**Background**

A rental firm hires out complete angiography rooms in modular buildings to hospitals that are rebuilding their own. It needs a floor-mounted angiography C-arm with a floating patient table. Staff change often, the units work hard, and each is taken down and set up again several times in its life.

**Goals**

- Carry a patient of 204 kg.
- Turn the beam about one fixed point: at least 90° each way about a vertical line at 10°/s, at least 90° each way about the patient's long axis at 40°/s, and at least 40° toward head and feet at 15°/s.
- Change the distance from X-ray focus to detector by at least 250 mm, at 80 mm/s.
- With the beam vertical, leave at least 950 mm free for the patient headward of it.
- Float the tabletop by hand, at least 1500 mm lengthwise and 240 mm across. Lower it to 900 mm or less for transfer, with at least 250 mm of height travel at 20 mm/s. Turn the table at least 90° each way.
- Hold the tabletop still while a patient is slid onto it.
- Stop all motion at a push of 120 N or less on the tube's or detector's covers.
- Let field staff exchange main pieces without fitting work.

**Constraints**

- 200 systems a year. Works cost of the mechanics below €70,000 each, without X-ray units and cabinets; tooling for all pieces together below €250,000.
- The rooms' floors are prepared: twelve M16 rods on a 527 mm circle round a 225 mm cable opening for the C-arm, and four M20 rods on a 340 mm circle for the table, 1395 mm away.
- Total mass at most 1500 kg.
- Given units: a tube with tank, cooler and collimator, 90 kg together, and a 31 × 31 cm detector of 19 kg. Generator and servo amplifiers stand in another room.
- Accessory rails 25 × 10 mm to ISO 19054.
- Blood, contrast agent and disinfectant get everywhere.

---

**Keeping the patient's head end free**

The 950 mm headward of the beam settles the layout. The usual C-arm has its arc in the plane of the beam. To leave 950 mm inside it, an arc 115 mm deep needs an outer radius of 1065 mm. With the isocentre at 1067 mm, a good height for standing staff, that arc would end 2 mm above the floor. So I move the arc 500 mm sideways, behind the beam, and let tube and detector reach forward from its ends. The arc can then be small, 665 to 780 mm in radius, and the patient passes beside it. The next obstacle is the cover of the arm that carries it, 1100 mm from the beam.

Three axes meet in the isocentre. An L-arm turns on the floor, an offset arm turns on its riser about the patient's long axis, and the arc slides through a carriage on that arm. The tube's cover ends 150 mm above the floor, so the L-arm's nose under it is only 72 mm high.

**Turning 750 kg from under a 72 mm nose**

The L-arm stands on a crossed-roller ring of 480 mm outside diameter, inside the anchor circle. A toothed ring with its pinion alongside would put the gearbox in the nose, where its 86 mm on top of the bearing plate would end at a height of 149 mm. I place it 713 mm back in the foot instead, and run a roller chain round a fixed sprocket of 120 teeth. A 200:1 worm gearbox and 16 teeth on the drive sprocket give 1500:1. Starting in one second takes about 750 kg × (1.3 m)² × 0.175 rad/s² = 220 N m. A 400 W motor gives 1.27 × 1500 × 0.45 = 860 N m, and a slip clutch limits it; I rate the axis at 600.

The frame is a welded box: 15 mm side plates, 8 mm webs, a 25 mm bearing plate and a 25 mm head plate, all laser-cut S355. A pipe 320 mm across joins head plate and side plates round the pivot bearing. Bearing seats are milled after welding, because the heat would pull them out of true.

The pivot carries an unbalance that I estimate at 780 N m. A 1 kW motor drives an 80:1 worm and a 94:17 spur pair, 442:1 in all. At 40°/s the motor turns at 2950 rpm. At 71% efficiency it gives 3.18 × 442 × 0.71 = 1000 N m; at 60% only 840, too near the estimated load to count on, and starting then draws on the motor's peak torque. The unbalance has to be worked out from final weights, and the efficiency measured. I leave out a slip clutch here, since the unbalance would hang on it. The amplifier has to trip on torque instead. Since it could fail, a separate monitor in the cabinet measures the motor's current itself, takes the angle from the potentiometer on the gearbox's output, and cuts the drive too when the two don't match. Its limit is to be set by test.

**An arc that runs on steel**

The arc is a hollow 6061 extrusion, rolled to half a circle and aged. It weighs about 35 kg, which helps the mass limit. Aluminium is too soft for rollers, so four 8 mm spring-steel wires are the races. Their seats are cut in one clamping after ageing. The flange is 120 mm wide over a 90 mm box, so that the cutter reaches the inner seats too.

Sixteen grooved rollers in two 15 mm steel cheeks hold it. About 150 kg hangs 0.77 m forward of them. With the beam level across the table that is 1130 N m; over wires 0.1 m apart, shared by four roller positions, it puts 2.8 kN on each. With the other loads I expect under 5 kN, against 18 kN static.

For the drive I take the tube group alone: 90 kg × 9.81 × 0.71 m × sin 50° = 480 N m. The arc's own weight adds at most 180. A 600 W motor through 50:1 and a toothed belt on the arc's back is rated at 1200 N m behind its clutch. A separate caliper grips the flange with 1.5 kN at 0.771 m, 1150 N m, and holds the arc if belt or clutch fails.

The detector rides on two profile rails. About 47 kg moves, or 460 N, against 850 N from a 150 W motor and a Tr20x4 screw. A ball screw would run more easily but would drop the detector if belt or brake failed. The trapezoidal thread's 4° lead angle locks it. The price is speed: 80 mm/s means 20 screw turns a second and 3600 rpm at the motor.

**Covers that feel a push**

Rigid covers with only proximity sensing would depend on electronics. I let the tube's cover float on eight wire-rope isolators of 4 N/mm each. About 3 mm of movement, near 95 N, opens a plunger switch. The detector's face and the tube's cap stand on sprung switches, and two foam bumpers hold contact strips. Capacitive units slow the gantry before contact.

**A table that reaches out 3.2 m**

Metal under the imaged patient is out. A solid phenolic top 33 mm thick would be cheap, but at about 12 GPa it would bend some five times as far as a sandwich of that thickness. I use 4 mm carbon skins on 25 mm foam, and estimate 8 mm of sag at the head. Steel beams carry only the foot part. They run on ball-cage slides with 850 mm of travel each way.

The carriage is screwed from plate and bright bar, so that no weld warps its tracks. The column runs in eight blocks, in pairs 140 mm apart. I estimate 5.75 kN m at full reach, which puts 5.75 / (4 × 0.14) = 10.3 kN on each block, against 50 kN static. The blocks sit in two screwed-on uprights, and shims in steps of 0.05 mm between these and the pedestal's ends take up the welds' error. Measured from a face left as rolled, the blocks' seats could lie some tenths out, and each spare upright would need other shims. So the strips that bear on the shims are milled 1 mm deep in one clamping with the seats, which lie 7 mm deeper, within ±0.01 mm. Lifting 204 kg and about 400 kg of table takes 5.9 kN; the 500 W worm drive and Tr32x6 screw are rated at 7 kN.

Sliding the patient on drags 204 × 9.81 × 0.3 = 600 N. Spring-applied brakes hold 840 N across and 900 N along. For turning, a tapered bolt locks every 15°, and a 395 N m caliper holds between.

**What 200 a year pays for**

Injection tools for covers up to about a metre long would use up the tooling money. The gantry's large covers are vacuum-formed from 3 mm ABS, with at least 1.2° of draft; the pedestal's are bent from sheet steel. The offset arm and both end brackets are sand-cast A356, milled mainly at their seats. Frames and plates are laser-cut, and many pieces are sawn bar. Bearings, rails, gearmotors, slides, brakes and switches are bought.

**Cables and service**

No axis turns endlessly, so I need no slip rings. The gantry's bundle makes a loose 1440 mm turn in the floor bearing's well, climbs the riser, passes through the pivot's hollow shaft and crosses to the arc in a hose. The table's cables rise on its turning axis, and an energy chain of 100 mm radius follows the long float.

Assembly goes from the floor up: base plate, L-arm, pivot, offset arm, carriage, arc, end brackets, lift and X-ray head, then the table, and the last covers at the end. Cheeks, brackets, saddle and tube sit on two dowels each, one in a hole and one in a slot. A spare therefore finds its place without fitting; on a new cheek the rollers' eccentric studs must be set. The carriage's back cover has a slot and comes off past the hose.

**Check against the brief**

- Beam angles: met, with ±100° about the vertical, 105° and 117° about the patient, and 45° and 50° toward feet and head.
- Speeds: the ratios give them at 2500 to 3000 rpm, from motors rated at 3000; only the detector's 80 mm/s takes 3600, and must be tested for motor speed and nut heating.
- Focus to detector: met, 300 mm of travel.
- Free depth: met, 1100 mm.
- Floats, height and turn: met, with 1700 and 280 mm, 300 mm of lift, a mattress top at 779 mm when low, and ±180° with the top drawn to the foot end. The full 1700 mm needs the L-arm swung aside; with it at the head end, the offset arm leaves about 970 mm at working height. That is short of the 1500, and the buyer has to say whether it will do there.
- 204 kg: the height drive has 7 kN for 5.9, and the column's blocks 50 kN for 10.3. The strength of tabletop, slides, turning bearing and anchors at full reach isn't worked out yet; tabletop sag is to be tested.
- Holding during transfer: met for both floats with dry brake pads; missed across with wet ones, since the cross brake may lose only 240 of its 840 N, and floating across bares part of the lid that it presses on. That brake needs a twin beside it, and both floats need a wet test. Side by side, the two pads would reach 50 + 140 + 18 = 208 mm from the middle and run over the lid's screws at 200 mm. The table's five brake and bolt coils would draw 72 W, all that their 3 A fuse allows. Screws, cables and fuse have to be laid out for the twin. In turning it needs the bolt, which takes 600 × 3.22 / 0.172 = 11 kN at full reach; to be tested. Between bolt positions the caliper gives way at 395 / 3.22 = 123 N on the fully extended head end. Patients may be slid on only with the bolt seated, and a switch on the bolt must show the staff that it is. It needs an input on the table's board and a lamp where they can see it.
- 120 N push: missed on the detector's upper shell and lift housing, which are rigid; to be tested on the tube's cover, the detector's face and the bumpers. Shell and housing must float over plunger switches as the tube's cover does, which takes room round the lift.
- Exchange without fitting: met for brackets, saddle and tube, by their dowels, and for the pedestal's uprights; missed for the cheeks, whose spares must come with their rollers already set. The depth from bearing strips to guide seats differs by at most 2 × 0.01 = 0.02 mm between two uprights, less than half a step of the shims, so the old shims fit a new upright.
- Mass: about 1250 kg, estimated; to be weighed.
- Floor patterns and rails: sizes met, with twelve M16 on 527 mm round a 225 mm opening, four M20 on 340 mm, 1395 mm away, and rails of 25 × 10 mm; the rails' strength has to be checked against ISO 19054.
- Hard use and repeated setting up: not shown; wear of nuts, chain, belt and often-undone threads has to be worked out for the buyer's hours and moves.
- Fluids: seals, lids and a drain are there; to be tested.
- Cost and tooling: not costed; every piece and tool has to be priced against the €70,000 and €250,000. Formed covers, sand castings, laser-cut plate and the chain drive serve them.

One weak spot stays open: the L-arm lets the isocentre sag by an estimated 2 to 2.6 mm, where the brief wants a fixed point. The buyer must be asked how much is allowed; if less, the L-arm needs thicker plates. Another can't stay: only the controller, by dropping the float brakes, keeps the tabletop from running into the gantry. The covers of L-arm, offset arm and carriage need foam bumpers whose contact strips stop the drives and drop those brakes directly; a key held down must still release the brakes, to free whoever is caught. Room for them has to be found between riser and offset arm; their depth, at most 150 mm, comes off the 1100 and the 970 mm.

**Where gantry and table can still squeeze or swing**

The model that follows doesn't have four changes yet: the cross brake's twin, the switch on the turn bolt, the floating detector shell and lift housing, and the bumpers on L-arm, offset arm and carriage. All four hold up the machine's release, because people could be hurt. So do the wet test of the float brakes, the test of the pivot's monitor, and the proof that tabletop, slides, turning bearing and anchors bear the patient at full reach.

design.py (build123d, millimetres) builds the pieces and their assembly, and ends with product, the parts list, where each made piece names the folder of its shop programs. Its other words: bodies: what moves as one, the first standing still; joins: how the copies of a body hold; joints: a tree, each at 0 in the pose drawn; stops: copies that meet at the end of a range; couples: gears, screws, belts and cables; followers: pushed along until they touch; springs: their two ends; order: each copy with the way it comes from, and how far; show: about six seconds of the product at work; stands: false if it is held, hung or bolted down; mounted: what a wall, door or bench holds; pushed: stays until it is moved on; carries: the load of its use; yearly: how many are made in a year; spec: the ratings, loads, sizes and flows of such a product; drives: what moves each axis; tools: tool points with their payload; unit: two parts of one bought reducer or screw; harnesses: wires and cables with their ends, holds and runs, cut to length; tolerances: datums, sizes and fits that matter, by piece. Part 1 of 7:

FILE: design.py
"""Floor-mounted angiography system: a three-axis offset C-arm with detector lift, and its floating patient table."""
import math
from functools import cache
from typing import NamedTuple

from build123d import *


X, Y, Z = Vector(1, 0, 0), Vector(0, 1, 0), Vector(0, 0, 1)

# Axes
ISO_Z = 1067
SWIVEL_RANGE, PIVOT_RANGE, ARC_RANGE, LIFT_RANGE = (-100, 100), (-105, 117), (-45, 50), (-100, 200)  # the pivot goes further the way that lifts the offset arm
TURN_RANGE, HEIGHT_RANGE, CROSS_TRAVEL, LONG_TRAVEL = (-180, 180), (-225, 75), 140, 850
OVERTRAVEL, PIVOT_OVERTRAVEL = 3, 8  # degrees from the ends of a range to its limit cams, and to the faster pivot's hard stops
TABLE_AXIS_X, PEDESTAL_X = 1395, 1440
FLOOR = Location()  # origin of the L-arm's pieces: on the floor, under the isocentre
CENTRE = Pos(0, 0, ISO_Z)  # origin of the pieces of offset arm, arc and lift: the isocentre
TABLE = Pos(PEDESTAL_X, 0, 0)  # origin of the table's pieces: on the floor, under the pedestal's middle

# Formed covers and castings
WALL, DRAFT, EDGE_R, SKIRT, SEAM = 3, 1.5, 12, 12, 1
CAST_DRAFT, CAST_STOCK = 1.5, 3
EDGE_BREAK = 0.3  # on the cut edges that a hand meets

# Machined seats, dowels and the sprung switches that carry the sensing covers
SKIM, PILOT_PLAY, RING_PLAY, FLOAT_HOLE = 1, 0.04, 0.2, 7.8  # depth of a seat, play of a pilot and of a large ring in it, and a hole in which an M6 screw finds its own place
DOWEL_D, DOWEL_L, DOWEL_PROUD, DOWEL_TIGHT, DOWEL_LOOSE = 8, 20, 8, 7.99, 8.02
DOWEL_SLOT, DOWEL_SLOT_DEPTH = (10, DOWEL_D + PILOT_PLAY), DOWEL_PROUD + 1  # length and width of the slot for the second dowel of a pair
FEELER_D, PLUNGER_D, PLUNGER_COLLAR, FEELER_SPRING = 16, 7, (10, 12, 4), (9.4, 11)  # the collar's diameter, lowest place and thickness
CAP_STROKE, FACE_STROKE, BELLY_STROKE, ISOLATOR_H = 10, 25, 15, 30
PROXIMITY_CASE, ELECTRODE_TAB = (56, 44, 20), (20, 12, 1)

# Floor joint
BASE_D, BASE_T, FLOOR_OPENING, ANCHOR_PCD, ANCHORS = 570, 12, 225, 527, 12
CHAIN_PITCH, CHAIN_ROLLER, CHAIN_INSIDE, CHAIN_OUTSIDE, CHAIN_HIGH = 15.875, 10.16, 9.65, 17, 14.7  # ISO 606 10B-1
FIXED_TEETH, SPROCKET_TEETH, SPROCKET_T, SPROCKET_Z, FIXED_BORE, CHAIN_CENTRES = 120, 16, 8, 22, 492, 713
SLIDE_T, CHAIN_TAKE_UP = 15, 8
SWIVEL_CAM_R, CABLE_WAY_ANGLE, CABLE_WAY_R, CABLE_WAY_W, DUCT_Z, DUCT_RISE = 289, 195, 230, 56, -50, 30
SWIVEL_OVERTRAVEL, SWIVEL_EAR_W, SWIVEL_DOG_R, SWIVEL_DOG_T, SWIVEL_BUFFER = 5, 45, (310, 370), 25, ((287, 327), 25, (2, 12))

# L-arm covers
NOSE_R, NOSE_Z, NOSE_FLAT_X, KNEE_X, NOSE_SKIRT_Z, SKIRT_Z = 335, 72, -90, -625, 8, 16
WIPER_T, WIPER_Z = 2, (3, 38)
FOOT_HALF, FOOT_Z, GUSSET, RISER_X, RISER_TOP = 130, 225, 208, (-1548, -1332), 940
DRUM_R, DRUM_X, DRUM_EDGE, DRUM_DRAFT = 200, (-1555, -1366), 25, 3
VENT_AT, VENT_SIZE = (-1490, 70), (70, 14)
COLLAR_X, COLLAR_NOTCH_X, COLLAR_T = (-1365, -1266), -1330, 3
BLOCK_HALF, BLOCK_Z, BLOCK_FRONT, PINION_WINDOW_HALF = 85, (725, 880), -1275, 60

# L-arm frame and pivot
SOLE_Z, SOLE_R, SOLE_BORE, SIDE_Y, FRAME_INSET, WEB_T = (38, 58), 305, 356, (112, 127), 17, 8
BEARING_PLATE_Z, SOLE_JOINT_X, TOE_X = (38, 63), -600, -112
TREAD_X, TREAD_T, TREAD_TOP, TREAD_HALF, TREAD_GAP, TREAD_NOTCH, TREAD_PITCH = (-1100, -100), 6, 208, (126.8, 290), 0.5, (190, (-90, -15)), 90
HEAD_X, HEAD_BOTTOM, BARREL_D, BARREL_WALL, BARREL_L = (-1365, -1340), 700, 320, 10, 92
SIDE_TOP = ISO_Z - math.sqrt((BARREL_D / 2) ** 2 - SIDE_Y[0] ** 2)  # the barrel lies on the side plates' inner edges
BACK_X, BACK_TOP = (-1523, -1515), 430
MODULE, WHEEL_TEETH, PINION_TEETH, BACKLASH, WHEEL_X, PINION_W = 4, 94, 17, 0.2, (-1320, -1295), 34
SHAFT_D, SHAFT_BORE, SPIGOT_D, SPIGOT_L = 220, 110, 150, 10
PIVOT_CAM_R, PIVOT_STOP_R, PIVOT_STOP_T, PIVOT_STOP_W, PIVOT_DOG_W = 173, (116, 151), 18, 25, 55

# Offset arm covers
CONE = [(-1280, 212), (-1220, 204, 250), (-1150, 180, 200), (-1100, 173, 8)]  # x, radius, blend
STRUT_X, STRUT_HALF, STRUT_END, THROAT_R = (-1262, -1100), 163, 314, 85
CARRIAGE_FRONT, CARRIAGE_BACK, BULGE_Y, CARRIAGE_R, CARRIAGE_SPAN, FIN_R = 400, 600, 690, 718, (148, 198), 868
FIN_ROOT_X, TOE_ROOT_X, CARRIAGE_REAR_X, MOUTH_R, MOUTH_HALF = -980, -905, -1268, 826, 64
BULGE_SLOPE = 40  # the bulge's rear edge is sloped, and swings past the L-arm's knee

# Offset arm casting and carriage
ARM_X, ARM_PARTING, ARM_HALF, ARM_WALL, ARM_END_X, ARM_SEAT_X = (-1262, -1123), -1195, 140, 16, -975, -1068
HUB_D, HUB_FLOOR, ARM_PORT_D, ARM_PORT_Z = 252, 19, 84, 10
CHEEK_GAP, CHEEK_T, CHEEK_R, CHEEK_END = 62, 15, (729, 845), 20
LOAD_ANGLES, POST_ANGLES, POST_R, POST_D = (154.5, 157.5, 188.5, 191.5), (151.3, 194.7), 818, 20
ROLLER_D, ROLLER_ROOT, ROLLER_W, ROLLER_STUD, ROLLER_STUD_L = 35, 29, 20, 16, 25
PULLEY_R, PULLEY_ANGLE, PULLEY_ROOT, IDLER_D, BELT_W, BELT_T = 880, 177, 58, 120, 30, 5.6  # HTD 8M, 26 teeth; a steel-cord belt's back asks for idlers of 120
ANCHOR_ANGLES, ANCHOR_SIZE, BUFFER_R, BUFFER_D, BUFFER_L = (88.5, 252.5), (40, 60, 22), 796, 16, 15
BELT_CLAMP, TENSION_Z, TENSION_DEPTH, BELT_TAKE_UP = ((30, 86), (-38, 38), (-6, 21)), 14, 32, 8
MOUTH_GUARD_T, MOUTH_GUARD_GAP, CALIPER_ANGLE, CALIPER_JAWS, CALIPER_H = 15, 3, 164, (62, 24), 36
ARC_SWITCH_R, ARC_SWITCH_ANGLE = 745, 185
ARC_READER_ANGLE = 178

# Arc
ARC_R, ARC_Y, ARC_HALF = (665, 780), 500, 60
TRACK_R, TRACK_FLOOR, WIRE_Y, WIRE_D, ARC_WALL = (720, 762), 34, 50, 8, 7
SPINE_HALF = 45  # the flange stands out beyond the box, so that all four race seats can be cut in one clamping
SEAT_STOCK = 0.4  # left in the seats of the race wires until the arc is rolled and aged
ARC_PORTS = [(677, 33), (765, 18)]  # screw ports in the section: radius, distance from the middle
CABLE_R, ENTRY_ANGLE, ENTRY_SIDE, ENTRY_D, ENTRY_DEPTH, GROMMET_T = 712, 171.5, -5, 42, 25, 1.5
ARC_COVER_R, ARC_COVER_HALF, ARC_COVER_T, ARC_COVER_SPAN = 647, SPINE_HALF - 4, 2, (95, 165)
HOSE_D, ELBOW_D, ELBOW_R, ELBOW_NECK, ELBOW_FOOT_T, ELBOW_FOOT_ANGLE, CUFF_L = 92, 102, 55, 22, 20, 6.4, 45
ELBOW_BEND, ELBOW_LEAN = 78, 45  # its cuff points backward, and so far up along the arc
CUFF_LEAN, CUFF_Z, CUFF_SEAT_Y, CUFF_POST_H, LUG_T, HOSE_HOLE = 26, 94, 567, 12, 6, 95

# End brackets
TRAY_R, TRAY_HALF, TRAY_DEPTH, TRAY_WALL, TRAY_WEB, TRAY_CORNER, LID_T = (652, 792), 73, 130, 10, 14, 22, 2
UPPER_TRAY_Y, LOWER_TRAY_Y = 345, 105
TRAY_HEEL = 60  # radius of the lower bracket's outer corner, which swings over the nose
NECK_Y, NECK_Z, NECK_TOP, NECK_BORE = 399, 678, 707, 36  # the upper bracket enters the lift housing by a low neck
SHUTTER_X, SHUTTER_Z, SHUTTER_T = (-30, 162), (342, 1005), 5

# Tube cover. Rows: left x, right x, half width, height at the left, height at the right, fullness
SEAM_ROW = (-402, 356, 278, -682, -800, 2.8)
BELL = [SEAM_ROW, (-396, 350, 275, -657, -770, 2.9), (-384, 325, 270, -629, -737, 3.1), (-365, 270, 262, -597, -695, 3.4),
        (-338, 228, 250, -558, -640, 3.8), (-305, 201, 234, -512, -570, 4.2), (-266, 184, 212, -460, -490, 4.6),
        (-234, 174, 194, -416, -420, 5), (-214, 163, 179, -402, -402, 5)]
BOWL = [SEAM_ROW, (-400, 353, 276, -725, -821, 2.8), (-397, 343, 272, -775, -843, 2.8), (-384, 322, 262, -822, -866, 2.8),
        (-349, 287, 240, -865, -887, 2.8), (-287, 236, 201, -896, -904, 2.8), (-215, 176, 150, -911, -913, 2.8), (-140, 115, 98, -917, -917, 2.8)]
CAP_TOP, CAP_CORNER, CAP_EDGE, CAP_DRAFT, CAP_SEAL_T, CAP_SEAL_W, BEAM_WINDOW, BELLY_GAP, BELLY_EDGE = -339, 90, 32, 14, 12, 25, 150, 3, 4
CAP_SEAL_INSET, BELL_WIRE_HOLE = 9, (0, 115)
SEAM_LIPS, SEAM_LIP_T, SEAM_SQUEEZE = (3, 10), 1.5, 0.3  # how far the seam's seal laps each rim, outside and inside
BRACKET_SEAL_Y, BRACKET_GAP, DRAIN_D = (221, 281), 22, 6

# X-ray head
FOCUS_Z, TUBE_AXIS_Z, TUBE_D, TUBE_X = -720, -764, 196, (-290, 200)
TUBE_BLOCK = ((-110, 130), (-100, 100), (-864, -655))
TANK, COOLER = ((-180, 130), (-215, -100), (-825, -660)), ((-275, -125), (-70, 70), (-655, -585))
COLLIMATOR = ((-105, 105), (-75, 75), (-655, -435))
BELLY_FEELERS_Z, BELLY_REACHES = -572, (156, 15, 83, 35)  # standoffs of the switches toward head, foot, both sides and floor

# Detector and lift housing
DETECTOR_HALF, DETECTOR_Z, DETECTOR_CORNER, DETECTOR_EDGE, DETECTOR_DRAFT = 249, (391, 493), 75, 45, 7
FACE_HALF, FACE_Z, FACE_CORNER, FACE_DRAFT = 221, 235, 47, 3
UPPER_BUMPER = [(391, 254), (378, 256), (360, 253), (345, 244), (335, 232)]  # height, half width
LOWER_BUMPER = [(297, 224), (286, 231), (272, 235), (258, 232), (249, 224)]
STRIP_Z = ((365, 345), (297, 263))  # of the contact strips in them
HOUSING_X, HOUSING_Y, HOUSING_PARTING, HOUSING_Z, HOUSING_CORNER, HOUSING_EDGE = (-56, 268), (156, 392), 265, (365, 1005), 52, 42
KNOB_Z, KEYPAD_Z, KEYPAD_SIZE = 572, 427, (86, 44)

# Lift
RAIL_L, RAIL_W, RAIL_H, RAIL_PITCH, RAIL_HOLES, GUIDE_H, GUIDE_L, GUIDE_W, GUIDE_HOLES = 480, 23, 22, 60, 8, 36, 84, 48, 35  # profile rail size 25
SADDLE = ((-34, 164), (325, 345), (630, 814))
COLUMN = ((-28, 212), (269, 289), (430, 914))
COLUMN_SLOT, COLUMN_SLOT_TOP, LIFT_RAILS_X, LIFT_Z, DECK_T = (22, 108), 865, (-5, 135), 722, 15
SCREW_AT, LIFT_MOTOR_AT, SCREW_D, SCREW_LEAD, NUT_D, NUT_SEAT, NUT_ARM = (43, 235), (-19, 235), 20, 4, 32, 32.2, (30, 50)  # Tr20x4, ISO 2904
NUT_FLANGE, NUT_PCD, SUPPORT_COLLAR, GUIDE_THREAD, GUIDE_SINK = 55, 45, 16, 8, 2
LIFT_PULLEYS, LIFT_BELT_Z, LIFT_CABLE_X = (75, 25), 950, 74
LIFT_SHAFTS, HUB_TOP, SET_SCREW_Z, SET_SCREW_L, SHAFT_FLAT, JOURNAL_D, MOTOR_WASHER = (10, 8), 22, 17, 8, 0.5, 12, (4.3, 12, 1.6)

# Table covers: length, width, corner radius, bottom, top
SHEET_T = 1.5
PLINTH, LOWER_COVER, UPPER_COVER, HEAD_COVER = (590, 420, 20, 4, 52), (620, 450, 35, 53, 520), (650, 480, 35, 393, 782), (730, 530, 20, 758, 836)
HEAD_SHIFT, PLINTH_PITCH, PLINTH_SCREW_Z = -30, 222, 18

# Pedestal and column
TABLE_BASE_D, TABLE_BASE_T, TABLE_BASE_RIM, TABLE_ANCHOR_PCD, SHIM_T, TURNTABLE_Z = 386, 15, 5, 340, 3, (53, 73)
UPRIGHT = ((-170, 225), (165, 190), (108, 558))
POST_SIDE = ((-135, 195), (120, 140), (303, 783))
POST_RAILS_X, SEAT_DEPTH, SEAT_PLAY, GUIDE_SHIM_T = (-45, 45), 3, 0.1, 1
POST_GUIDE_PITCH, GUIDE_SEAT_DEPTH, GUIDE_SEAT_PLAY, POST_RAIL_HOLES = 140, 8, 0.16, 9
EAR_H, UPRIGHT_EAR_HALF, POST_EAR_HALF, EAR_WINDOW_Y = 45, 82, 85, 202  # uprights and column sides reach through the top plate, up to the head's lid
POST_RAIL_L, UPRIGHT_SCREW_PITCH, TOP_PLATE_SCREWS_X = POST_SIDE[2][1] - POST_SIDE[2][0] + EAR_H, 80, (-101, 103, 133, 163)
INDEX_R, INDEX_Z, INDEX_HOLES, LOCK_ANGLE, BOLT_D, BOLT_STROKE = 172, (26, 36), 24, 145, 16, 10
INDEX_D, TOOTH_H, TOOTH_W, TURN_DOG_R, TURN_DOG_SPAN, TURN_DOG_PINS, SHOULDER_D = 374, 10, 20, (200, 238), 47, 35, 16
UPRIGHT_ENDS_X, UPRIGHT_END_T, POST_ENDS_X, END_T, POST_END_BOTTOM = (-160, 200), 20, (-125, 175), 10, 470
CROWN_Z, TOP_PLATE_Z, JACK_X, NUT_PLATE_Z, JACK_D, JACK_LEAD, JACK_L = (768, 783), (783, 803), 122, (500, 520), 32, 6, 502
CROSS_RAILS_X, CROSS_BRAKE_X, CROSS_SCALE_X, CROSS_STOP_X, LOOP_X, LOOP_HOLE = (-215, 260), -130, -60, 195, -272, 44
HEAD_LID_T, LID_BAR, LID_BARS_X, STOP_BAR, SCALE_W, SCALE_T, READ_GAP = 3, (30, 460, 30), (-370, CROSS_BRAKE_X, CROSS_STOP_X, 310), (150, 40, 20), 10, 1, 0.5
STOP_BAR_EDGE, FLOAT_BUFFER_H, LONG_READ_GAP = 10, 16, 1.5  # the tabletop sags toward its read head under a patient
CROSS_RAIL_L, PAD_SEAT_DEPTH = 456, 3
WRAP_TRAY, WRAP_TUBE_D, WRAP_TUBE_L = ((-128, 38), (-114, 114), (153, 157)), 50, 265
DISC_D, DISC_T, BUSH_D, BUSH_SEAT, BOLT_CONE, BOLT_TAPER = 410, 5, 20, 19.98, 15, 6
TURN_CALIPER, TURN_JAWS, PLUG_HOLE = ((208, 292), (-45, 45), (-6, 38)), ((190, 210), (-35, 35), (6, 25)), 36

# Carriage and top
BEAM, BEAM_NOSE = ((-708, 778), (-250, 250), (838, 928)), 40  # the nose leans so many degrees
BEAM_BAR_T, BEAM_FLOOR_X, BEAM_FLOOR_Z, CLEAT, BEAM_LID_T, LID_JOINT_X, PANS_X = 20, (-240, 285), (859, 879), 25, 3, -275, (-400, 340)
TRACK_Z, SLIDER, TRACK = 914, ((-680, 770), (250, 268), 29), ((-690, 920), (254, 279), 63)  # ball-cage slide size 63
SLIDER_HOLE, TRACK_HOLE_ZONE = 9.8, 0.3  # the sliders' M8 screws float; the tracks' are countersunk, so one bushed jig of full length holds their positions
SIDE_BEAM, SIDE_BEAM_TAPER = ((-985, 945), (279, 304), (889, 958)), (300, 32)
LONG_BRAKE_XY, LONG_READER_XY, BRAKE_STRIP, LOOP_LEGS_Y, LOOP_ENDS_X, CABLE_NOTCH_X = (-20, 180), (-120, 140), (20, 3), (-146, 54), -250, -285
COIL_H, MAGNET_D, PAD_D, SLEEVE_D, LONG_JAWS = 45, 100, 36, 24, (44, 28)
TROUGH, TROUGH_X, LUGS_X = (30, 20, 3), (-235, 680), (LOOP_ENDS_X, -150, 230, 610)
LINK, LINK_ROOM, TONGUE_L, LOOP_Z, LOOP_LEAD = (22, 18), (15, 12), 26, 945, 65  # energy chain on its side
CABLE_LUG = (10, 10, 22)  # thickness, and depths of its arm and foot
TOP_X, SHOULDER_X, WIDE_X, HEAD_HALF, TRUNK_HALF, WIDE_HALF = (-2415, 935), -2045, -1040, 120, 230, 330
TOP_Z, SKIN_T, CORE_T, MATTRESS_T, HEAD_REST_X, HEAD_REST_TAPER = 958, 4, 25, 13, -2120, 4
EDGE_BAR_Y = 270
SIDE_RAIL = ((-988, 872), (350, 360), (925, 950))  # accessory rail 25 x 10, ISO 19054
SIDE_RAIL_PITCH, SIDE_RAIL_SCREWS, APRON_X, APRON_Z = 181, 11, (-260, 945), (889, 928)

# Control boxes
BOX_Y, BOX_Z, BOX_TILT, BOX_HALF, BOX_LOW, BOX_HIGH, BOARD_T = -442, 945, 12, 66, 42, 45.6, 1.6
GUARD_D, GUARD_BEND, GUARD_X, GUARD_Z, HOOP_R, HOOP_Y, HOOP_TOP = 6, 12, 125, 92, 42, 23, 140
GUARD_THREAD, M6_WASHER = 18, (6.4, 12, 1.6)  # ISO 7089
BOARD_SIZE, BOARD_HOLES = (150, 90), (140, 80)
BOX_DRAFT, BOX_GAP, GASKET_T, GASKET_W, BEZEL_W, BEZEL_T, BATTEN, BATTEN_DROP, BATTEN_PITCH = 6, 1.4, 2, 5, 3, 2.5, (170, 10, 10), 16, 150
CONTROL_SEAL = (1, 0.8)  # thickness, free and squeezed


class Ring(NamedTuple):
    """A sealed crossed-roller ring: bore, race and outside diameters, width, and its two circles of screws."""
    bore: float
    race: float
    outside: float
    width: float
    inner_pcd: float
    outer_pcd: float
    holes: int


class Drive(NamedTuple):
    """A servo worm gearmotor. It stands on z = 0 with its output along -z and its motor along -x."""
    centres: float
    half: float
    height: float
    frame: float
    motor: float
    reach: float
    hub: float
    ratio: float
    place: Location


class Console(NamedTuple):
    """A control box on the near rail, and the places of its controls along it."""
    x: float
    length: float
    front_corner: float
    posts: float
    controls: tuple


class Screws(NamedTuple):
    """A set of like fasteners. Each place is on the face under the head, with z pointing out; grip is what they pass before their thread."""
    name: str
    kind: str
    d: float
    length: float
    grip: float
    places: list
    frame: Location = FLOOR
    height: float = 0
    socket: float = 0
    stroke: float = 0


FLOOR_RING = Ring(380, 428, 480, 26, 402, 456, 16)
PIVOT_RING = Ring(160, 228, 295, 35, 190, 270, 12)  # also under the table
OUTPUT_D, OUTPUT_COLLAR, KEY_W, KEY_TOP, WASHER_D, WASHER_T, BRAKE_L, ENCODER_L, SOCKET_L = 25, 32, 8, 15.8, 36, 5, 42, 30, 14  # key to DIN 6885
PILOT_D, PILOT_SEAT, PILOT_L = 50, 50.3, 5
CLEARANCE = {3: 3.4, 4: 4.5, 5: 5.5, 6: 6.6, 8: 9, 10: 11, 12: 13.5, 16: 18.5, 20: 22}
PITCH = {3: 0.5, 4: 0.7, 5: 0.8, 6: 1, 8: 1.25, 10: 1.5, 12: 1.75, 16: 1.5, 18: 1, 20: 2.5}
CAP_HEAD = {3: (5.5, 2.5), 4: (7, 3), 5: (8.5, 4), 6: (10, 5), 8: (13, 6), 10: (16, 8), 12: (18, 10)}  # head, key
SMALL_KEY = {4: 2.5, 5: 3, 6: 4, 8: 5, 10: 6}
SWITCH_L, LONG_SWITCH_L, MOUNT_H, SPACER_D, SPACER_CHAMFER, EARTH_SEAT, RING_T = 45, 50, 9, 18, 0.5, 5, 1
GANTRY_BOX = Console(-512, 300, 25, 46, (("Main joystick", -84), ("Main joystick", 84), ("Small joystick", -24), ("Small joystick", 24)))
IMAGE_BOX = Console(-122, 400, 60, 135, (("Small joystick", -117), ("Small joystick", -10), ("Small joystick", 97), ("Console key", -63), ("Console key", 43),
                                         ("Console key", -160), ("Stop button", 156)))
CONTROL_D = {"Main joystick": 54, "Small joystick": 40, "Console key": 30, "Stop button": 32}


def at(point, axis, x=None):
    return Plane(origin=point, z_dir=axis, x_dir=x).location


def polar(radius, angle, side=0):
    """The point at a radius and angle, shifted by side along the tangent."""
    c, s = math.cos(math.radians(angle)), math.sin(math.radians(angle))
    return radius * c - side * s, radius * s + side * c


def on_arc(radius, angle, y=ARC_Y, side=0):
    x, z = polar(radius, angle, side)
    return Vector(x, y, z)


def inside_arc(radius, angle, side=0):
    """A place that faces the arc's centre, with its x pointing backward."""
    return at(on_arc(radius, angle, ARC_Y + side), -on_arc(1, angle, 0), Y)


def circle_of(place, pcd, count, start=0):
    return [place * Pos(*polar(pcd / 2, start + 360 * k / count)) for k in range(count)]


def corners_of(place, length, width):
    return [place * Pos(i * length / 2, j * width / 2) for i in (-1, 1) for j in (-1, 1)]


def middle(span):
    return (span[0] + span[1]) / 2


def size(span):
    return span[1] - span[0]


def pitch_radius(teeth):
    return CHAIN_PITCH / 2 / math.sin(math.pi / teeth)


def standoffs(name, height, places, frame=FLOOR, grip=0, d=5, socket=4):
    """d is the thread of the stud, socket that in the top."""
    return Screws(name, "standoff", d, 2 * d, grip, places, frame, height, min(d, socket))


def topped(name, posts, grip=WALL):
    """The screws that hold a cover or board on a set of standoffs."""
    return Screws(name, "ISO10642" if posts.d > 3 else "ISO4762", posts.socket, 2 * posts.d, grip, [p * Pos(0, 0, posts.height + grip) for p in posts.places], posts.frame)


def feeler_lengths(stroke):
    """Of a plunger switch's case, of its spring as fitted, and over all."""
    return 16 + 1.8 * stroke, 2.2 * stroke, 20 + 4 * stroke


def feelers(name, places, stroke, grip=0):
    """Sprung plunger switches that carry or feel a cover."""
    return Screws(name, "feeler", 5, 10, grip, places, CENTRE, feeler_lengths(stroke)[2], 4, stroke)


def isolators(name, places, socket):
    """Wire-rope springs that carry a cover in place of standoffs, and let it give way in every direction."""
    return Screws(name, "isolator", 5, 10, 0, places, CENTRE, ISOLATOR_H, socket)


def tops(posts):
    return [p * Pos(0, 0, posts.height) for p in posts.places]


def dowels(name, places):
    """Each place is on the joint's face, with z pointing from the piece that holds the pin into the one that it locates."""
    return Screws(name, "ISO2338", DOWEL_D, DOWEL_L, 0, places, CENTRE)


def reader(name, face, length, wall, frame):
    """An absolute read head, with its face at that place; its lock nut bears on a wall that far behind the face."""
    return Screws(f"{name} read head", "reader", 18, length, length - wall, [face * Pos(0, 0, length)], frame)


def mounts(name, places, frame=FLOOR):
    """Screw-in saddles for cable ties; the cable runs along each place's x."""
    return Screws(name, "mount", 5, 6, 0, places, frame)


def earth(name, place, frame=FLOOR):
    """A stud that holds only an earth wire's ring; the wire leaves along the place's x."""
    return Screws(f"{name} earth stud", "earth", 5, 8, 0, [place], frame, EARTH_SEAT)


def beyond(span, by=OVERTRAVEL):
    return span[0] - by, span[1] + by


def drive_holes(drive):
    return [Pos(i * (drive.half - 9), y, drive.height) for i in (-1, 1) for y in (9 - drive.half, drive.centres - 22)]


def drive_screws(name, drive, length, frame=FLOOR):
    return Screws(name, "ISO4762", 8, length, drive.height, [drive.place * p for p in drive_holes(drive)], frame)


def end_screw(name, drive, frame=FLOOR):
    return Screws(name, "ISO10642", 6, 20, WASHER_T, [drive.place * at((0, 0, -drive.reach - WASHER_T), -Z)], frame)


def rail_holes(count):
    return Screws("", "ISO4762", 6, 25, 13, [Pos(RAIL_PITCH * (k - (count - 1) / 2), 0, 13) for k in range(count)])


def rail_screws(name, rails, frame, count=RAIL_HOLES):
    holes = rail_holes(count)
    return holes._replace(name=name, places=[r * p for r in rails for p in holes.places], frame=frame)


def guide_screws(name, kind, length, grip, guides, frame):
    return Screws(name, kind, 6, length, grip, [p for g in guides for p in corners_of(g * Pos(0, 0, GUIDE_H + grip), GUIDE_HOLES, GUIDE_HOLES)], frame)


# Places of the units
PINION_Z = ISO_Z - MODULE * (WHEEL_TEETH + PINION_TEETH) / 2
BACK_CHEEK_Y, FRONT_CHEEK_Y = ARC_Y + CHEEK_GAP + CHEEK_T, ARC_Y - CHEEK_GAP - CHEEK_T
SWIVEL_DRIVE = Drive(50, 52, 86, 60, 150, SOLE_Z[1] + SLIDE_T - SPROCKET_Z, 28, 200, Pos(-CHAIN_CENTRES, 0, SOLE_Z[1] + SLIDE_T))
PIVOT_DRIVE = Drive(63, 58, 100, 80, 140, 74, PINION_W, 80, at((HEAD_X[0], 0, PINION_Z), -X, Z))
ARC_DRIVE = Drive(50, 52, 86, 60, 125, 97, 52, 50, at(on_arc(PULLEY_R, PULLEY_ANGLE, BACK_CHEEK_Y), Y, on_arc(1, 20, 0)))
TABLE_DRIVE = Drive(50, 52, 90, 60, 110, 0, 0, 15, Pos(JACK_X, 0, TURNTABLE_Z[1]))
FLOOR_RING_AT, FLOOR_RING_RISE = Pos(0, 0, BASE_T - SKIM), 3
PIVOT_SEAT_X = HEAD_X[0] + SKIM
BARREL_AT, PIVOT_RING_AT = (at((x, 0, ISO_Z), -X, Z) for x in (HEAD_X[0], PIVOT_SEAT_X))
PIVOT_DOG_AT = at((WHEEL_X[0] - PIVOT_STOP_T, 0, ISO_Z), X, Z) * Rot(0, 0, -middle(PIVOT_RANGE))
PIVOT_STOPS_AT = [at((HEAD_X[1], 0, ISO_Z), X, Z) * Rot(0, 0, s * (size(PIVOT_RANGE) / 2 + PIVOT_OVERTRAVEL)) * Pos(0, s * (BUFFER_L + (PIVOT_DOG_W + PIVOT_STOP_W) / 2)) for s in (-1, 1)]
NOSE_SLOPE = 15.8
TREAD_RUN = (TREAD_TOP - NOSE_Z + (WALL + TREAD_GAP) / math.cos(math.radians(NOSE_SLOPE))) / math.tan(math.radians(NOSE_SLOPE))
TREAD_FLAT = Pos(NOSE_FLAT_X - TREAD_RUN, 0, TREAD_TOP)  # on the tread plate's top, at its bend
TREAD_SLANT, TREAD_SLANT_L = TREAD_FLAT * Rot(0, NOSE_SLOPE, 0), round((TREAD_X[1] - TREAD_FLAT.position.X) / math.cos(math.radians(NOSE_SLOPE)))
TABLE_RING_AT = Pos(TABLE_AXIS_X - PEDESTAL_X, 0, TABLE_BASE_T)
WHEEL_AT = at((WHEEL_X[1], 0, ISO_Z), -X, Z)
IDLER_SIDE = (PULLEY_ROOT + IDLER_D) / 2 + BELT_T
IDLER_R = math.sqrt((ARC_R[1] + BELT_T + IDLER_D / 2) ** 2 - IDLER_SIDE ** 2)
ANCHORS_AT = [at(on_arc(ARC_R[1], a), on_arc(1, a, 0), on_arc(0, a, 0, way)) for a, way in zip(ANCHOR_ANGLES, (1, -1))]
MOUTH_GUARDS_AT = [at(on_arc(0, a, ARC_Y, s * CHEEK_END), on_arc(0, a, 0, s), on_arc(1, a, 0)) for a, s in zip(POST_ANGLES, (-1, 1))]
CALIPER_R = middle((TRACK_R[1], ARC_R[1]))
CALIPER_AT = at(on_arc(CALIPER_R, CALIPER_ANGLE, BACK_CHEEK_Y), Y, on_arc(1, CALIPER_ANGLE, 0))
ENTRY_AT = inside_arc(ARC_R[0], ENTRY_ANGLE, ENTRY_SIDE)
ARM_CUFF_AT = Pos(ARM_PARTING, CUFF_SEAT_Y + CUFF_POST_H + ELBOW_D / 2, CUFF_Z) * Rot(0, CUFF_LEAN, 0)
LIFT_RAILS = [at((x, COLUMN[1][1], middle(COLUMN[2])), Y, Z) for x in LIFT_RAILS_X]
LIFT_GUIDES = [at((x, COLUMN[1][1], LIFT_Z + k * (GUIDE_L + 2) / 2), Y, Z) for x in LIFT_RAILS_X for k in (-1, 1)]
POST_RAILS = [at((x, s * (POST_SIDE[1][1] - SEAT_DEPTH), POST_SIDE[2][0] + POST_RAIL_L / 2), Y * s, Z) for s in (-1, 1) for x in POST_RAILS_X]
POST_GUIDES = [r * Pos(UPRIGHT[2][1] + EAR_H - r.position.Z - GUIDE_L / 2 - k * POST_GUIDE_PITCH, 0) for r in POST_RAILS for k in (0, 1)]
CROSS_RAILS = [at((x, 0, BEAM_FLOOR_Z[0] + SKIM), -Z, Y) for x in CROSS_RAILS_X]  # they go with the carriage, so the head needs no slot
CROSS_GUIDES = [r * Pos(k * (GUIDE_L + 2) / 2, 0) for r in CROSS_RAILS for k in (-1, 1)]
BEAM_INSIDE, BEAM_LID_Z, HEAD_LID_Z = BEAM[1][1] - BEAM_BAR_T, BEAM[2][1] + BEAM_LID_T, HEAD_COVER[4]
GUIDE_PAD = (GUIDE_W + 2, 2 * GUIDE_L + 2, BEAM_FLOOR_Z[0] - GUIDE_H - TOP_PLATE_Z[1] + SKIM + PAD_SEAT_DEPTH)
TRACKS_AT = [Pos(0, 0, TRACK_Z) * Rot(a, 0, 0) for a in (180, 0)]
SHORT_REACH = SHIM_T + size(TURNTABLE_Z)
TURN_DOG_AT = TABLE_RING_AT * Pos(0, 0, TURNTABLE_Z[0] - TABLE_BASE_T - 0.5) * Rot(0, 0, 180)
TURN_DOG_SWING = round(2 * math.degrees(math.atan2(TOOTH_W, INDEX_D + 2 * SEAM)), 1)
DISC_Z = beyond(2 * [middle((TABLE_BASE_RIM, INDEX_Z[0]))], DISC_T / 2)
TURN_BRAKE_SOCKET = TABLE_RING_AT * Pos(TURN_CALIPER[0][1] - 32, 0, TURN_CALIPER[2][1])
LOCK_AT = TABLE_RING_AT * at((*polar(INDEX_R, LOCK_ANGLE), TURNTABLE_Z[1] - TABLE_BASE_T), Z, Y)
INDEX_PLACES = circle_of(FLOOR, 2 * INDEX_R, INDEX_HOLES, LOCK_ANGLE)
CROSS_BRAKE_AT = at((CROSS_BRAKE_X, 0, BEAM_FLOOR_Z[1]), Z, Y)
LONG_BRAKE_AT = Pos(*LONG_BRAKE_XY, BEAM_FLOOR_Z[1])
STOP = (size(SIDE_BEAM[0]) - STOP_BAR[0]) / 2 - BUFFER_L - LONG_TRAVEL  # edge of the end stops
STOP_BARS_AT = [p * Pos(0, STOP_BAR_EDGE - STOP_BAR[1] / 2) for p in (at((CROSS_STOP_X, 0, HEAD_LID_Z), Z, Y), Pos(middle(SIDE_BEAM[0]), BEAM_INSIDE + BEAM_BAR_T / 2, BEAM_LID_Z))]
CROSS_BUFFERS_AT, LONG_BUFFERS_AT = ([bar * Pos(s * (STOP_BAR[0] + BUFFER_L) / 2, 0, (STOP_BAR[2] - FLOAT_BUFFER_H) / 2) for s in (-1, 1)] for bar in STOP_BARS_AT)
GANTRY_BOARD_AT, TABLE_BOARD_AT = at((BACK_X[1] + 10, 20, 300), X, Y), at((UPRIGHT_ENDS_X[1] + UPRIGHT_END_T + 10, 0, 400), X, Y)
BOXES_AT = {box: Pos(box.x, BOX_Y, BOX_Z) * Rot(BOX_TILT, 0, 0) for box in (GANTRY_BOX, IMAGE_BOX)}

# Fastenings of floor joint and L-arm
ANCHOR_RODS = Screws("Anchor rod", "ROD", 16, 30, 30, circle_of(Pos(0, 0, 30), ANCHOR_PCD, ANCHORS, 15))  # they run on through the floor slab, as do the table's
FLOOR_OUTER_SCREWS = Screws("Floor ring screw", "ISO4762", 8, 25, 15, circle_of(FLOOR_RING_AT * Pos(0, 0, 15), FLOOR_RING.outer_pcd, FLOOR_RING.holes))
SOLE_SCREWS = Screws("Sole screw", "ISO10642", 10, 45, size(BEARING_PLATE_Z) - 2 * SKIM, circle_of(Pos(0, 0, BEARING_PLATE_Z[1]), FLOOR_RING.inner_pcd, 12))
TREAD_SCREWS = Screws("Tread screw", "ISO10642", 6, 16, TREAD_T, [face * Pos(way * (k + 0.5) * TREAD_PITCH, s * middle(SIDE_Y))
                                                                 for s in (-1, 1) for face, way, count in ((TREAD_FLAT, -1, 6), (TREAD_SLANT, 1, 5)) for k in range(count)])
SPROCKET_SCREWS = Screws("Fixed sprocket screw", "ISO7380", 8, 30, SPROCKET_Z + SPROCKET_T - BASE_T, circle_of(Pos(0, 0, SPROCKET_Z + SPROCKET_T), ANCHOR_PCD, 6))
SWIVEL_CAMS = Screws("Swivel cam", "ISO4762", 6, 8, 0, [Pos(*polar(SWIVEL_CAM_R, 180 + a), SPROCKET_Z + SPROCKET_T) for a in beyond(SWIVEL_RANGE)])
SWIVEL_SWITCH = Screws("Swivel limit switch", "switch", 18, SWITCH_L, SWITCH_L - size(BEARING_PLATE_Z), [Pos(-SWIVEL_CAM_R, 0, SOLE_Z[0] + SWITCH_L)])
SWIVEL_DOG_SCREWS = Screws("Swivel dog screw", "ISO4762", 10, 45, size(BEARING_PLATE_Z), [Pos(s * 15 - middle(SWIVEL_DOG_R), 0, BEARING_PLATE_Z[1]) for s in (-1, 1)])
SLIDE_SCREWS = Screws("Drive slide screw", "ISO4762", 12, 30, SLIDE_T, [SWIVEL_DRIVE.place * Pos(x, y) for x, y in ((-78, -32), (-78, 2), (78, -32), (78, 58))])
SWIVEL_DRIVE_SCREWS, SWIVEL_END_SCREW = drive_screws("Swivel drive screw", SWIVEL_DRIVE, 100), end_screw("Sprocket end screw", SWIVEL_DRIVE)
PIVOT_DRIVE_SCREWS, PIVOT_END_SCREW = drive_screws("Pivot drive screw", PIVOT_DRIVE, 120), end_screw("Pinion end screw", PIVOT_DRIVE)
RING_HOLES = Screws("", "ISO4762", 10, 45, 24, circle_of(Pos(0, 0, 24), PIVOT_RING.outer_pcd, PIVOT_RING.holes, 15))
PIVOT_RING_SCREWS = RING_HOLES._replace(name="Pivot ring screw", places=[PIVOT_RING_AT * p for p in RING_HOLES.places])
HUB_SCREWS = Screws("Hub screw", "ISO4762", 12, 130, PIVOT_RING.width + WHEEL_X[1] - PIVOT_SEAT_X,
                    circle_of(PIVOT_RING_AT * Pos(0, 0, PIVOT_RING.width), PIVOT_RING.inner_pcd, PIVOT_RING.holes))
PIVOT_DOG_SCREWS = Screws("Pivot dog screw", "ISO4762", 10, 40, size(WHEEL_X), [PIVOT_DOG_AT * Pos(137, s * 14, PIVOT_STOP_T + size(WHEEL_X)) for s in (-1, 1)])
PIVOT_SWITCH = Screws("Pivot limit switch", "switch", 18, LONG_SWITCH_L, 13, [at((HEAD_X[0] - 13, 0, ISO_Z + PIVOT_CAM_R + 3), -X, Y)])
PIVOT_CAMS = Screws("Pivot cam", "ISO4762", 6, 8, 0, [WHEEL_AT * Pos(*polar(PIVOT_CAM_R, a), size(WHEEL_X)) for a in beyond(PIVOT_RANGE)])
SIDE_COVER_POINTS = [(-680, 130), (-1100, 130), (-1480, 130), (-1440, 520), (-1500, 860)]
NEAR_SIDE_SCREWS, FAR_SIDE_SCREWS = (Screws(name, "ISO10642", 4, 12, WALL, [at((x, s * FOOT_HALF, z), Y * s) for x, z in SIDE_COVER_POINTS])
                                     for name, s in (("Near cover screw", -1), ("Far cover screw", 1)))
NOSE_SCREWS = Screws("Nose screw", "ISO10642", 4, 20, NOSE_Z - BEARING_PLATE_Z[1], [Pos(*polar(280, a), NOSE_Z) for a in (-85, 0, 85)])
DRUM_POSTS = standoffs("Drum standoff", HEAD_X[0] - BARREL_L - DRUM_X[0] - WALL,
                       [BARREL_AT * Pos(*polar((BARREL_D - BARREL_WALL) / 2, a), BARREL_L) for a in (-100, 0, 100)])
BLOCK_POSTS = standoffs("Block standoff", BLOCK_FRONT - WALL - HEAD_X[1], [at((HEAD_X[1], s * 45, BLOCK_Z[0] + 45), X) for s in (-1, 1)])
DRUM_SCREWS, BLOCK_SCREWS = topped("Drum screw", DRUM_POSTS), topped("Block screw", BLOCK_POSTS)
COLLAR_SCREWS = Screws("Collar screw", "ISO7380", 5, 12, COLLAR_T,
                       [at((middle(HEAD_X), *polar(DRUM_R + COLLAR_T, a)), (0, *polar(1, a))) for a in (105, 205, 75, -25)], CENTRE)
GANTRY_BOARD_POSTS = standoffs("Gantry board standoff", 10, corners_of(GANTRY_BOARD_AT * Pos(0, 0, -10), *BOARD_HOLES), d=3)
GANTRY_BOARD_SCREWS = topped("Gantry board screw", GANTRY_BOARD_POSTS, BOARD_T)
SOLE_MOUNTS = mounts("Sole tie mount", [Pos(-480, -62, BEARING_PLATE_Z[1]), Pos(-860, -80, SOLE_Z[1]), Pos(-1260, -70, SOLE_Z[1])])
RISER_MOUNTS = mounts("Riser tie mount", [at((x, -SIDE_Y[0], z), Y, Z) for x, z in ((-1420, 250), (-1470, 440), (-1500, 720))])
FOOT_EARTH = earth("Foot", at((-1020, -25, SOLE_Z[1]), Z, (1, -0.4, 0)))

# Fastenings of offset arm and arc
FRONT_CHEEK_SCREWS, BACK_CHEEK_SCREWS = (
    Screws(name, "ISO4762", 12, 30, CHEEK_T, [at((x, y, z), Y * s) for x in (ARM_SEAT_X + 20, ARM_END_X - 22) for z in (-95, 0, 95)], CENTRE)
    for name, y, s in (("Front cheek screw", FRONT_CHEEK_Y, -1), ("Back cheek screw", BACK_CHEEK_Y, 1)))
FRONT_POST_SCREWS, BACK_POST_SCREWS = (Screws(name, "ISO4762", 8, 30, CHEEK_T, [at(on_arc(POST_R, a, y), Y * s) for a in POST_ANGLES], CENTRE)
                                       for name, y, s in (("Front post screw", FRONT_CHEEK_Y, -1), ("Back post screw", BACK_CHEEK_Y, 1)))
ROLLER_RADII = (TRACK_R[1] - (WIRE_D + ROLLER_ROOT) / 2, ARC_R[1] + (WIRE_D + ROLLER_ROOT) / 2)
LOAD_ROLLERS = [at(on_arc(r, a, ARC_Y + s * CHEEK_GAP), -Y * s) for s in (-1, 1) for a in LOAD_ANGLES for r in ROLLER_RADII]
CHEEK_ROLLERS = len(LOAD_ROLLERS) // 2
CHEEK_DOWELS = dowels("Cheek dowel", [at((middle((ARM_SEAT_X, ARM_END_X)), ARC_Y + s * CHEEK_GAP, z), Y * s) for s in (-1, 1) for z in (-50, 50)])
CHEEK_DOWEL_PAIRS = CHEEK_DOWELS.places[:2], CHEEK_DOWELS.places[2:]
MOUTH_GUARD_HOLES = Screws("Mouth guard screw", "ISO10642", 6, 25, MOUTH_GUARD_T, corners_of(Pos(CALIPER_R, 0, MOUTH_GUARD_T), 50, 2 * CHEEK_GAP + CHEEK_T), CENTRE)
MOUTH_GUARD_SCREWS = MOUTH_GUARD_HOLES._replace(places=[g * p for g in MOUTH_GUARDS_AT for p in MOUTH_GUARD_HOLES.places])
CALIPER_SCREWS = Screws("Arc brake screw", "ISO4762", 6, 20, 8, corners_of(CALIPER_AT * Pos(0, 0, 8), 50, 48), CENTRE)
IDLERS = Screws("Belt idler", "roller", 12, 14, 0, [at(on_arc(IDLER_R, PULLEY_ANGLE, ARC_Y + CHEEK_GAP, s * IDLER_SIDE), -Y) for s in (-1, 1)], CENTRE)
IDLER_SCREWS = Screws("Idler screw", "ISO4762", 10, 30, CHEEK_T, [p * Pos(0, 0, 2 * CHEEK_GAP + CHEEK_T) for p in IDLERS.places], CENTRE)
ARC_DRIVE_SCREWS, ARC_END_SCREW = drive_screws("Arc drive screw", ARC_DRIVE, 100, CENTRE), end_screw("Pulley end screw", ARC_DRIVE, CENTRE)
ARC_SWITCH = Screws("Arc limit switch", "switch", 18, SWITCH_L, 7, [at(on_arc(ARC_SWITCH_R, ARC_SWITCH_ANGLE, BACK_CHEEK_Y + 7), Y)], CENTRE)
ARC_CAMS = Screws("Arc cam", "ISO7380", 6, 8, 0, [at(on_arc(ARC_SWITCH_R, ARC_SWITCH_ANGLE - a, ARC_Y + TRACK_FLOOR), Y) for a in beyond(ARC_RANGE)], CENTRE)
ARC_READER = reader("Arc", at(on_arc(CALIPER_R, ARC_READER_ANGLE, ARC_Y + ARC_HALF + SCALE_T + READ_GAP), Y), SWITCH_L, CHEEK_GAP + CHEEK_T - ARC_HALF - SCALE_T - READ_GAP, CENTRE)
BELT_ANCHOR_HOLES = Screws("Belt anchor screw", "ISO10642", 6, 35, ANCHOR_SIZE[2], [Pos(0, s * 22, ANCHOR_SIZE[2]) for s in (-1, 1)], CENTRE)
BELT_ANCHOR_SCREWS = BELT_ANCHOR_HOLES._replace(places=[ANCHORS_AT[1] * p for p in BELT_ANCHOR_HOLES.places])
BELT_CLAMP_HOLES = corners_of(Pos(middle(BELT_CLAMP[0]) + 2, 0, BELT_CLAMP[2][1]), 24, 62)
BELT_CLAMP_SCREWS = Screws("Belt clamp screw", "ISO7380", 6, 35, BELT_CLAMP[2][1] + 1, [c * p for c in ANCHORS_AT for p in BELT_CLAMP_HOLES], CENTRE)
TENSION_HOLE = Screws("Belt tension screw", "ISO4762", 8, 70, ANCHOR_SIZE[0] / 2 + BELT_CLAMP[0][0], [at((-ANCHOR_SIZE[0] / 2, 0, TENSION_Z), -X)], CENTRE)
TENSION_SCREWS = TENSION_HOLE._replace(places=[ANCHORS_AT[1] * TENSION_HOLE.places[0]])
BUFFER_HOLES = Screws("Arc buffer", "buffer", 6, 10, 0, [Pos(BUFFER_R, s * 24, MOUTH_GUARD_T) for s in (-1, 1)], CENTRE)
ARC_BUFFERS = BUFFER_HOLES._replace(places=[g * p for g in MOUTH_GUARDS_AT for p in BUFFER_HOLES.places])
STRUT_POSTS = standoffs("Strut standoff", STRUT_X[1] - WALL - ARM_X[1], corners_of(at((ARM_X[1], 110, 0), X, Y), 300, 160), CENTRE)
STRUT_LID_SCREWS = Screws("Strut lid screw", "ISO10642", 4, 12, WALL, corners_of(at((ARM_X[0] - WALL, 355, 0), -X, Y), 220, 190), CENTRE)
FRONT_COVER_POSTS = standoffs("Front carriage standoff", FRONT_CHEEK_Y - CARRIAGE_FRONT - WALL,
                              [at(on_arc(r, a, FRONT_CHEEK_Y), -Y) for r, a in ((822, 161), (832, 187), (955, 179))], CENTRE)
FIN_POSTS = standoffs("Fin standoff", CARRIAGE_BACK - WALL - BACK_CHEEK_Y, [at(on_arc(832, 155, BACK_CHEEK_Y), Y)], CENTRE)
BULGE_POSTS = standoffs("Bulge standoff", BULGE_Y - WALL - BACK_CHEEK_Y, [at((x, BACK_CHEEK_Y, z), Y) for x, z in ((-820, -110), (-775, 90))], CENTRE)
HOSE_POSTS = standoffs("Cuff standoff", CUFF_POST_H, [ARM_CUFF_AT * at((s * 25, -ELBOW_D / 2 - CUFF_POST_H, -14), Y) for s in (-1, 1)], CENTRE, socket=5)
CUFF_SCREWS = Screws("Cuff screw", "ISO7380", 5, 12, LUG_T, [p * Pos(0, 0, CUFF_POST_H + LUG_T) for p in HOSE_POSTS.places], CENTRE)
STRUT_SCREWS, FRONT_COVER_SCREWS = topped("Strut screw", STRUT_POSTS), topped("Front carriage screw", FRONT_COVER_POSTS)
FIN_SCREWS, BULGE_SCREWS = topped("Fin screw", FIN_POSTS), topped("Bulge screw", BULGE_POSTS)
ARC_ELBOW_SCREWS = Screws("Arc elbow screw", "ISO7380", 5, 30, ELBOW_FOOT_T,
                          [inside_arc(ARC_R[0] - ELBOW_FOOT_T, ENTRY_ANGLE + 5 * e, ARC_PORTS[0][1] * s) for e, s in ((-1, -1), (1, -1), (1, 1))], CENTRE)

ARC_COVER_SCREWS = Screws("Arc cover screw", "ISO10642", 4, 25, ARC_R[0] - ARC_COVER_R, [inside_arc(ARC_COVER_R, middle(ARC_COVER_SPAN) + 21 * (k - 1.5) - 1) for k in range(4)], CENTRE)
ARM_CABLE_POST = standoffs("Arm cable standoff", 20, [at((ARM_X[0] + ARM_WALL, 465, ARM_PORT_Z), X, Y)], CENTRE, socket=5)
ARM_MOUNT = mounts("Arm tie mount", [ARM_CABLE_POST.places[0] * Pos(0, 0, 20)], CENTRE)
CHEEK_MOUNT = mounts("Cheek tie mount", [at(on_arc(800, 168, BACK_CHEEK_Y), Y, on_arc(1, -35, 0))], CENTRE)
UPPER_TRAY_SCREWS, LOWER_TRAY_SCREWS = (
    Screws(name, "ISO4762", 12, 40, TRAY_WEB, [at((TRAY_WEB, ARC_Y + s * y, up * r), X) for r, y in ARC_PORTS for s in (-1, 1)], CENTRE)
    for name, up in (("Upper bracket screw", 1), ("Lower bracket screw", -1)))
RIM_GROWTH = TRAY_DEPTH * math.tan(math.radians(CAST_DRAFT))
RIM_R = (TRAY_R[0] - RIM_GROWTH + TRAY_WALL / 2, TRAY_R[1] + RIM_GROWTH - TRAY_WALL / 2)
UPPER_LID_SCREWS, LOWER_LID_SCREWS = (
    Screws(name, "ISO7380", 4, 10, LID_T, [at((TRAY_DEPTH + LID_T, y, up * r), X) for y in ys for r in RIM_R], CENTRE)
    for name, up, ys in (("Upper lid screw", 1, (420, 540)), ("Lower lid screw", -1, (150, 330, 510))))
TUBE_SCREWS = Screws("Tube screw", "ISO4762", 12, 35, TRAY_WEB, corners_of(at((TRAY_WEB, 160, -middle(TRAY_R)), X, Y), 60, 76), CENTRE)
ARC_DOWELS = dowels("Arc dowel", [at((0, ARC_Y + s * 35, up * CALIPER_R), X) for up in (1, -1) for s in (-1, 1)])
ARC_DOWEL_PAIRS = ARC_DOWELS.places[:2], ARC_DOWELS.places[2:]
TUBE_DOWELS = dowels("Tube dowel", [at((0, y, -middle(TRAY_R)), -X) for y in (125, 195)])
SHUTTER_SCREWS = Screws("Shutter screw", "ISO10642", 6, 16, SHUTTER_T, corners_of(at((TRAY_DEPTH / 2 + 5, NECK_Y - SHUTTER_T, NECK_TOP + 38), -Y, X), 80, 40), CENTRE)
COLLIMATOR_SCREWS = Screws("Collimator screw", "ISO4762", 6, 20, 10, corners_of(Pos(0, 0, COLLIMATOR[2][0] + 10), 160, 176), CENTRE)
TANK_SCREWS = Screws("Tank screw", "ISO4762", 8, 25, 13, corners_of(at((10, TUBE_BLOCK[1][0] - 13, middle(TANK[2]) - 10), -Y, X), 200, 110), CENTRE)
COOLER_SCREWS = Screws("Exchanger screw", "ISO4762", 6, 20, 10, corners_of(Pos(middle(COOLER[0]), 0, COOLER[2][0] + 10), 110, 70), CENTRE)
BOWL_POSTS = standoffs("Bowl standoff", TUBE_BLOCK[2][0] - BOWL[-1][3] - WALL - ISOLATOR_H, corners_of(at((-10, 0, TUBE_BLOCK[2][0]), -Z, X), 150, 110), CENTRE, socket=5)
BOWL_ISOLATORS, BELL_ISOLATORS = isolators("Bowl isolator", tops(BOWL_POSTS), 4), isolators("Bell isolator", corners_of(Pos(0, 0, COLLIMATOR[2][1]), 180, 120), 5)
CAP_FEELERS = feelers("Cap switch", [p * Pos(0, 0, WALL) for p in tops(BELL_ISOLATORS)], CAP_STROKE, WALL)
BELLY_SEATS = ([at((COLLIMATOR[0][0], 0, BELLY_FEELERS_Z), -X, Y)], [at((COLLIMATOR[0][1], 0, BELLY_FEELERS_Z), X, Y)],
               [at((-50, s * COLLIMATOR[1][1], BELLY_FEELERS_Z), Y * s, X) for s in (-1, 1)], [at((-12, 150, -TRAY_R[1]), -Z, X)])
BELLY_POSTS = [standoffs(f"{name} feeler standoff", reach, seats, CENTRE, socket=5) for name, reach, seats in zip(("Head", "Foot", "Side", "Floor"), BELLY_REACHES, BELLY_SEATS)]
BELLY_FEELERS = feelers("Belly switch", [p for posts in BELLY_POSTS for p in tops(posts)], BELLY_STROKE)
PROXIMITY_AT = {"Tube": at((-45, COLLIMATOR[1][1], -490), Y, X), "Detector": at((-150, 20, COLUMN[2][0]), Z, Y)}
PROXIMITY_HOLES = Screws("", "ISO4762", 4, 12, 4, [Pos(s * (PROXIMITY_CASE[0] / 2 + 6), 0, 4) for s in (-1, 1)], CENTRE)
TUBE_UNIT_SCREWS, DETECTOR_UNIT_SCREWS = (PROXIMITY_HOLES._replace(name=f"{name} proximity screw", places=[place * p for p in PROXIMITY_HOLES.places]) for name, place in PROXIMITY_AT.items())
TABS_AT = {"bowl": Pos(-45, 80, BOWL[-1][3] + WALL), "bell": at((-140, 115, BELL[-1][3] - WALL), -Z, X), "face": Pos(-120, 193, FACE_Z + WALL)}
BOWL_SCREWS, CAP_SCREWS = topped("Bowl screw", BOWL_ISOLATORS), topped("Cap screw", CAP_FEELERS)
TRAY_CABLE_POSTS = standoffs("Bracket cable standoff", 50, [at((TRAY_WEB, y, z), X, Y) for y, z in ((420, NECK_Z), (380, -LIFT_Z))], CENTRE, socket=5)
TRAY_MOUNTS = mounts("Bracket tie mount", [p * Pos(0, 0, 50) for p in TRAY_CABLE_POSTS.places], CENTRE)
CHEEK_EARTH = earth("Cheek", at((-865, BACK_CHEEK_Y, 165), Y, X), CENTRE)
BRACKET_EARTH = earth("Bracket", at((TRAY_WEB, 270, -LIFT_Z), X, Y), CENTRE)

# Fastenings of the lift
DECK_Z, SHELF_Z = COLUMN[2][0] - DECK_T, COLUMN[2][1] + DECK_T
SADDLE_SCREWS = Screws("Saddle screw", "ISO4762", 10, 35, size(SADDLE[1]), corners_of(at((middle(SADDLE[0]), SADDLE[1][0], NECK_Z), -Y, X), 72, 20), CENTRE)
SADDLE_DOWELS = dowels("Saddle dowel", [at((x, UPPER_TRAY_Y, NECK_Z), -Y) for x in (45, 120)])
LIFT_RAIL_SCREWS = rail_screws("Lift rail screw", LIFT_RAILS, CENTRE)
LIFT_GUIDE_SCREWS = guide_screws("Lift guide screw", "ISO10642", 25, size(SADDLE[1]) - GUIDE_SINK, LIFT_GUIDES, CENTRE)
NUT_ARM_SCREWS = Screws("Nut arm screw", "ISO10642", 8, 40, size(SADDLE[1]), [at((SCREW_AT[0], SADDLE[1][1], LIFT_Z + s * 13), Y) for s in (-1, 1)], CENTRE)
NUT_AT = Pos(*SCREW_AT, LIFT_Z + NUT_ARM[1] / 2)
LIFT_NUT_SCREWS = Screws("Lift nut screw", "ISO4762", 5, 20, 10, circle_of(NUT_AT * Pos(0, 0, 10), NUT_PCD, 4, 45), CENTRE)
SUPPORT_AT, LIFT_MOTOR_PLACE = Pos(*SCREW_AT, SHELF_Z), Pos(*LIFT_MOTOR_AT, COLUMN[2][1])
SUPPORT_SCREWS = Screws("Support bearing screw", "ISO4762", 4, 20, 10, circle_of(SUPPORT_AT * Pos(0, 0, 10), 44, 4, 45), CENTRE)
LIFT_MOTOR_SCREWS = Screws("Lift motor screw", "ISO4762", 4, 25, DECK_T + MOTOR_WASHER[2], circle_of(LIFT_MOTOR_PLACE * Pos(0, 0, DECK_T + MOTOR_WASHER[2]), 46, 4, 45), CENTRE)
SET_SCREW_AT = {shaft: at((0, SHAFT_FLAT - shaft / 2 - SET_SCREW_L, SET_SCREW_Z), -Y) for shaft in LIFT_SHAFTS}
PULLEY_SET_SCREWS = Screws("Pulley set screw", "ISO4026", 4, SET_SCREW_L, 0,
                           [Pos(*p, LIFT_BELT_Z) * SET_SCREW_AT[shaft] for p, shaft in zip((SCREW_AT, LIFT_MOTOR_AT), LIFT_SHAFTS)], CENTRE)
COLUMN_SCREWS_X = (-18, 10, 120, 185)
DECK_SCREWS = Screws("Detector plate screw", "ISO4762", 8, 30, DECK_T, [at((x, middle(COLUMN[1]), DECK_Z), -Z) for x in COLUMN_SCREWS_X], CENTRE)
SHELF_SCREWS = Screws("Shelf screw", "ISO4762", 8, 30, DECK_T, [Pos(x, middle(COLUMN[1]), SHELF_Z) for x in (30, 70, 110)], CENTRE)
DETECTOR_SCREWS = Screws("Detector screw", "ISO4762", 8, 30, DECK_T, corners_of(Pos(0, 0, COLUMN[2][0]), 230, 230), CENTRE)
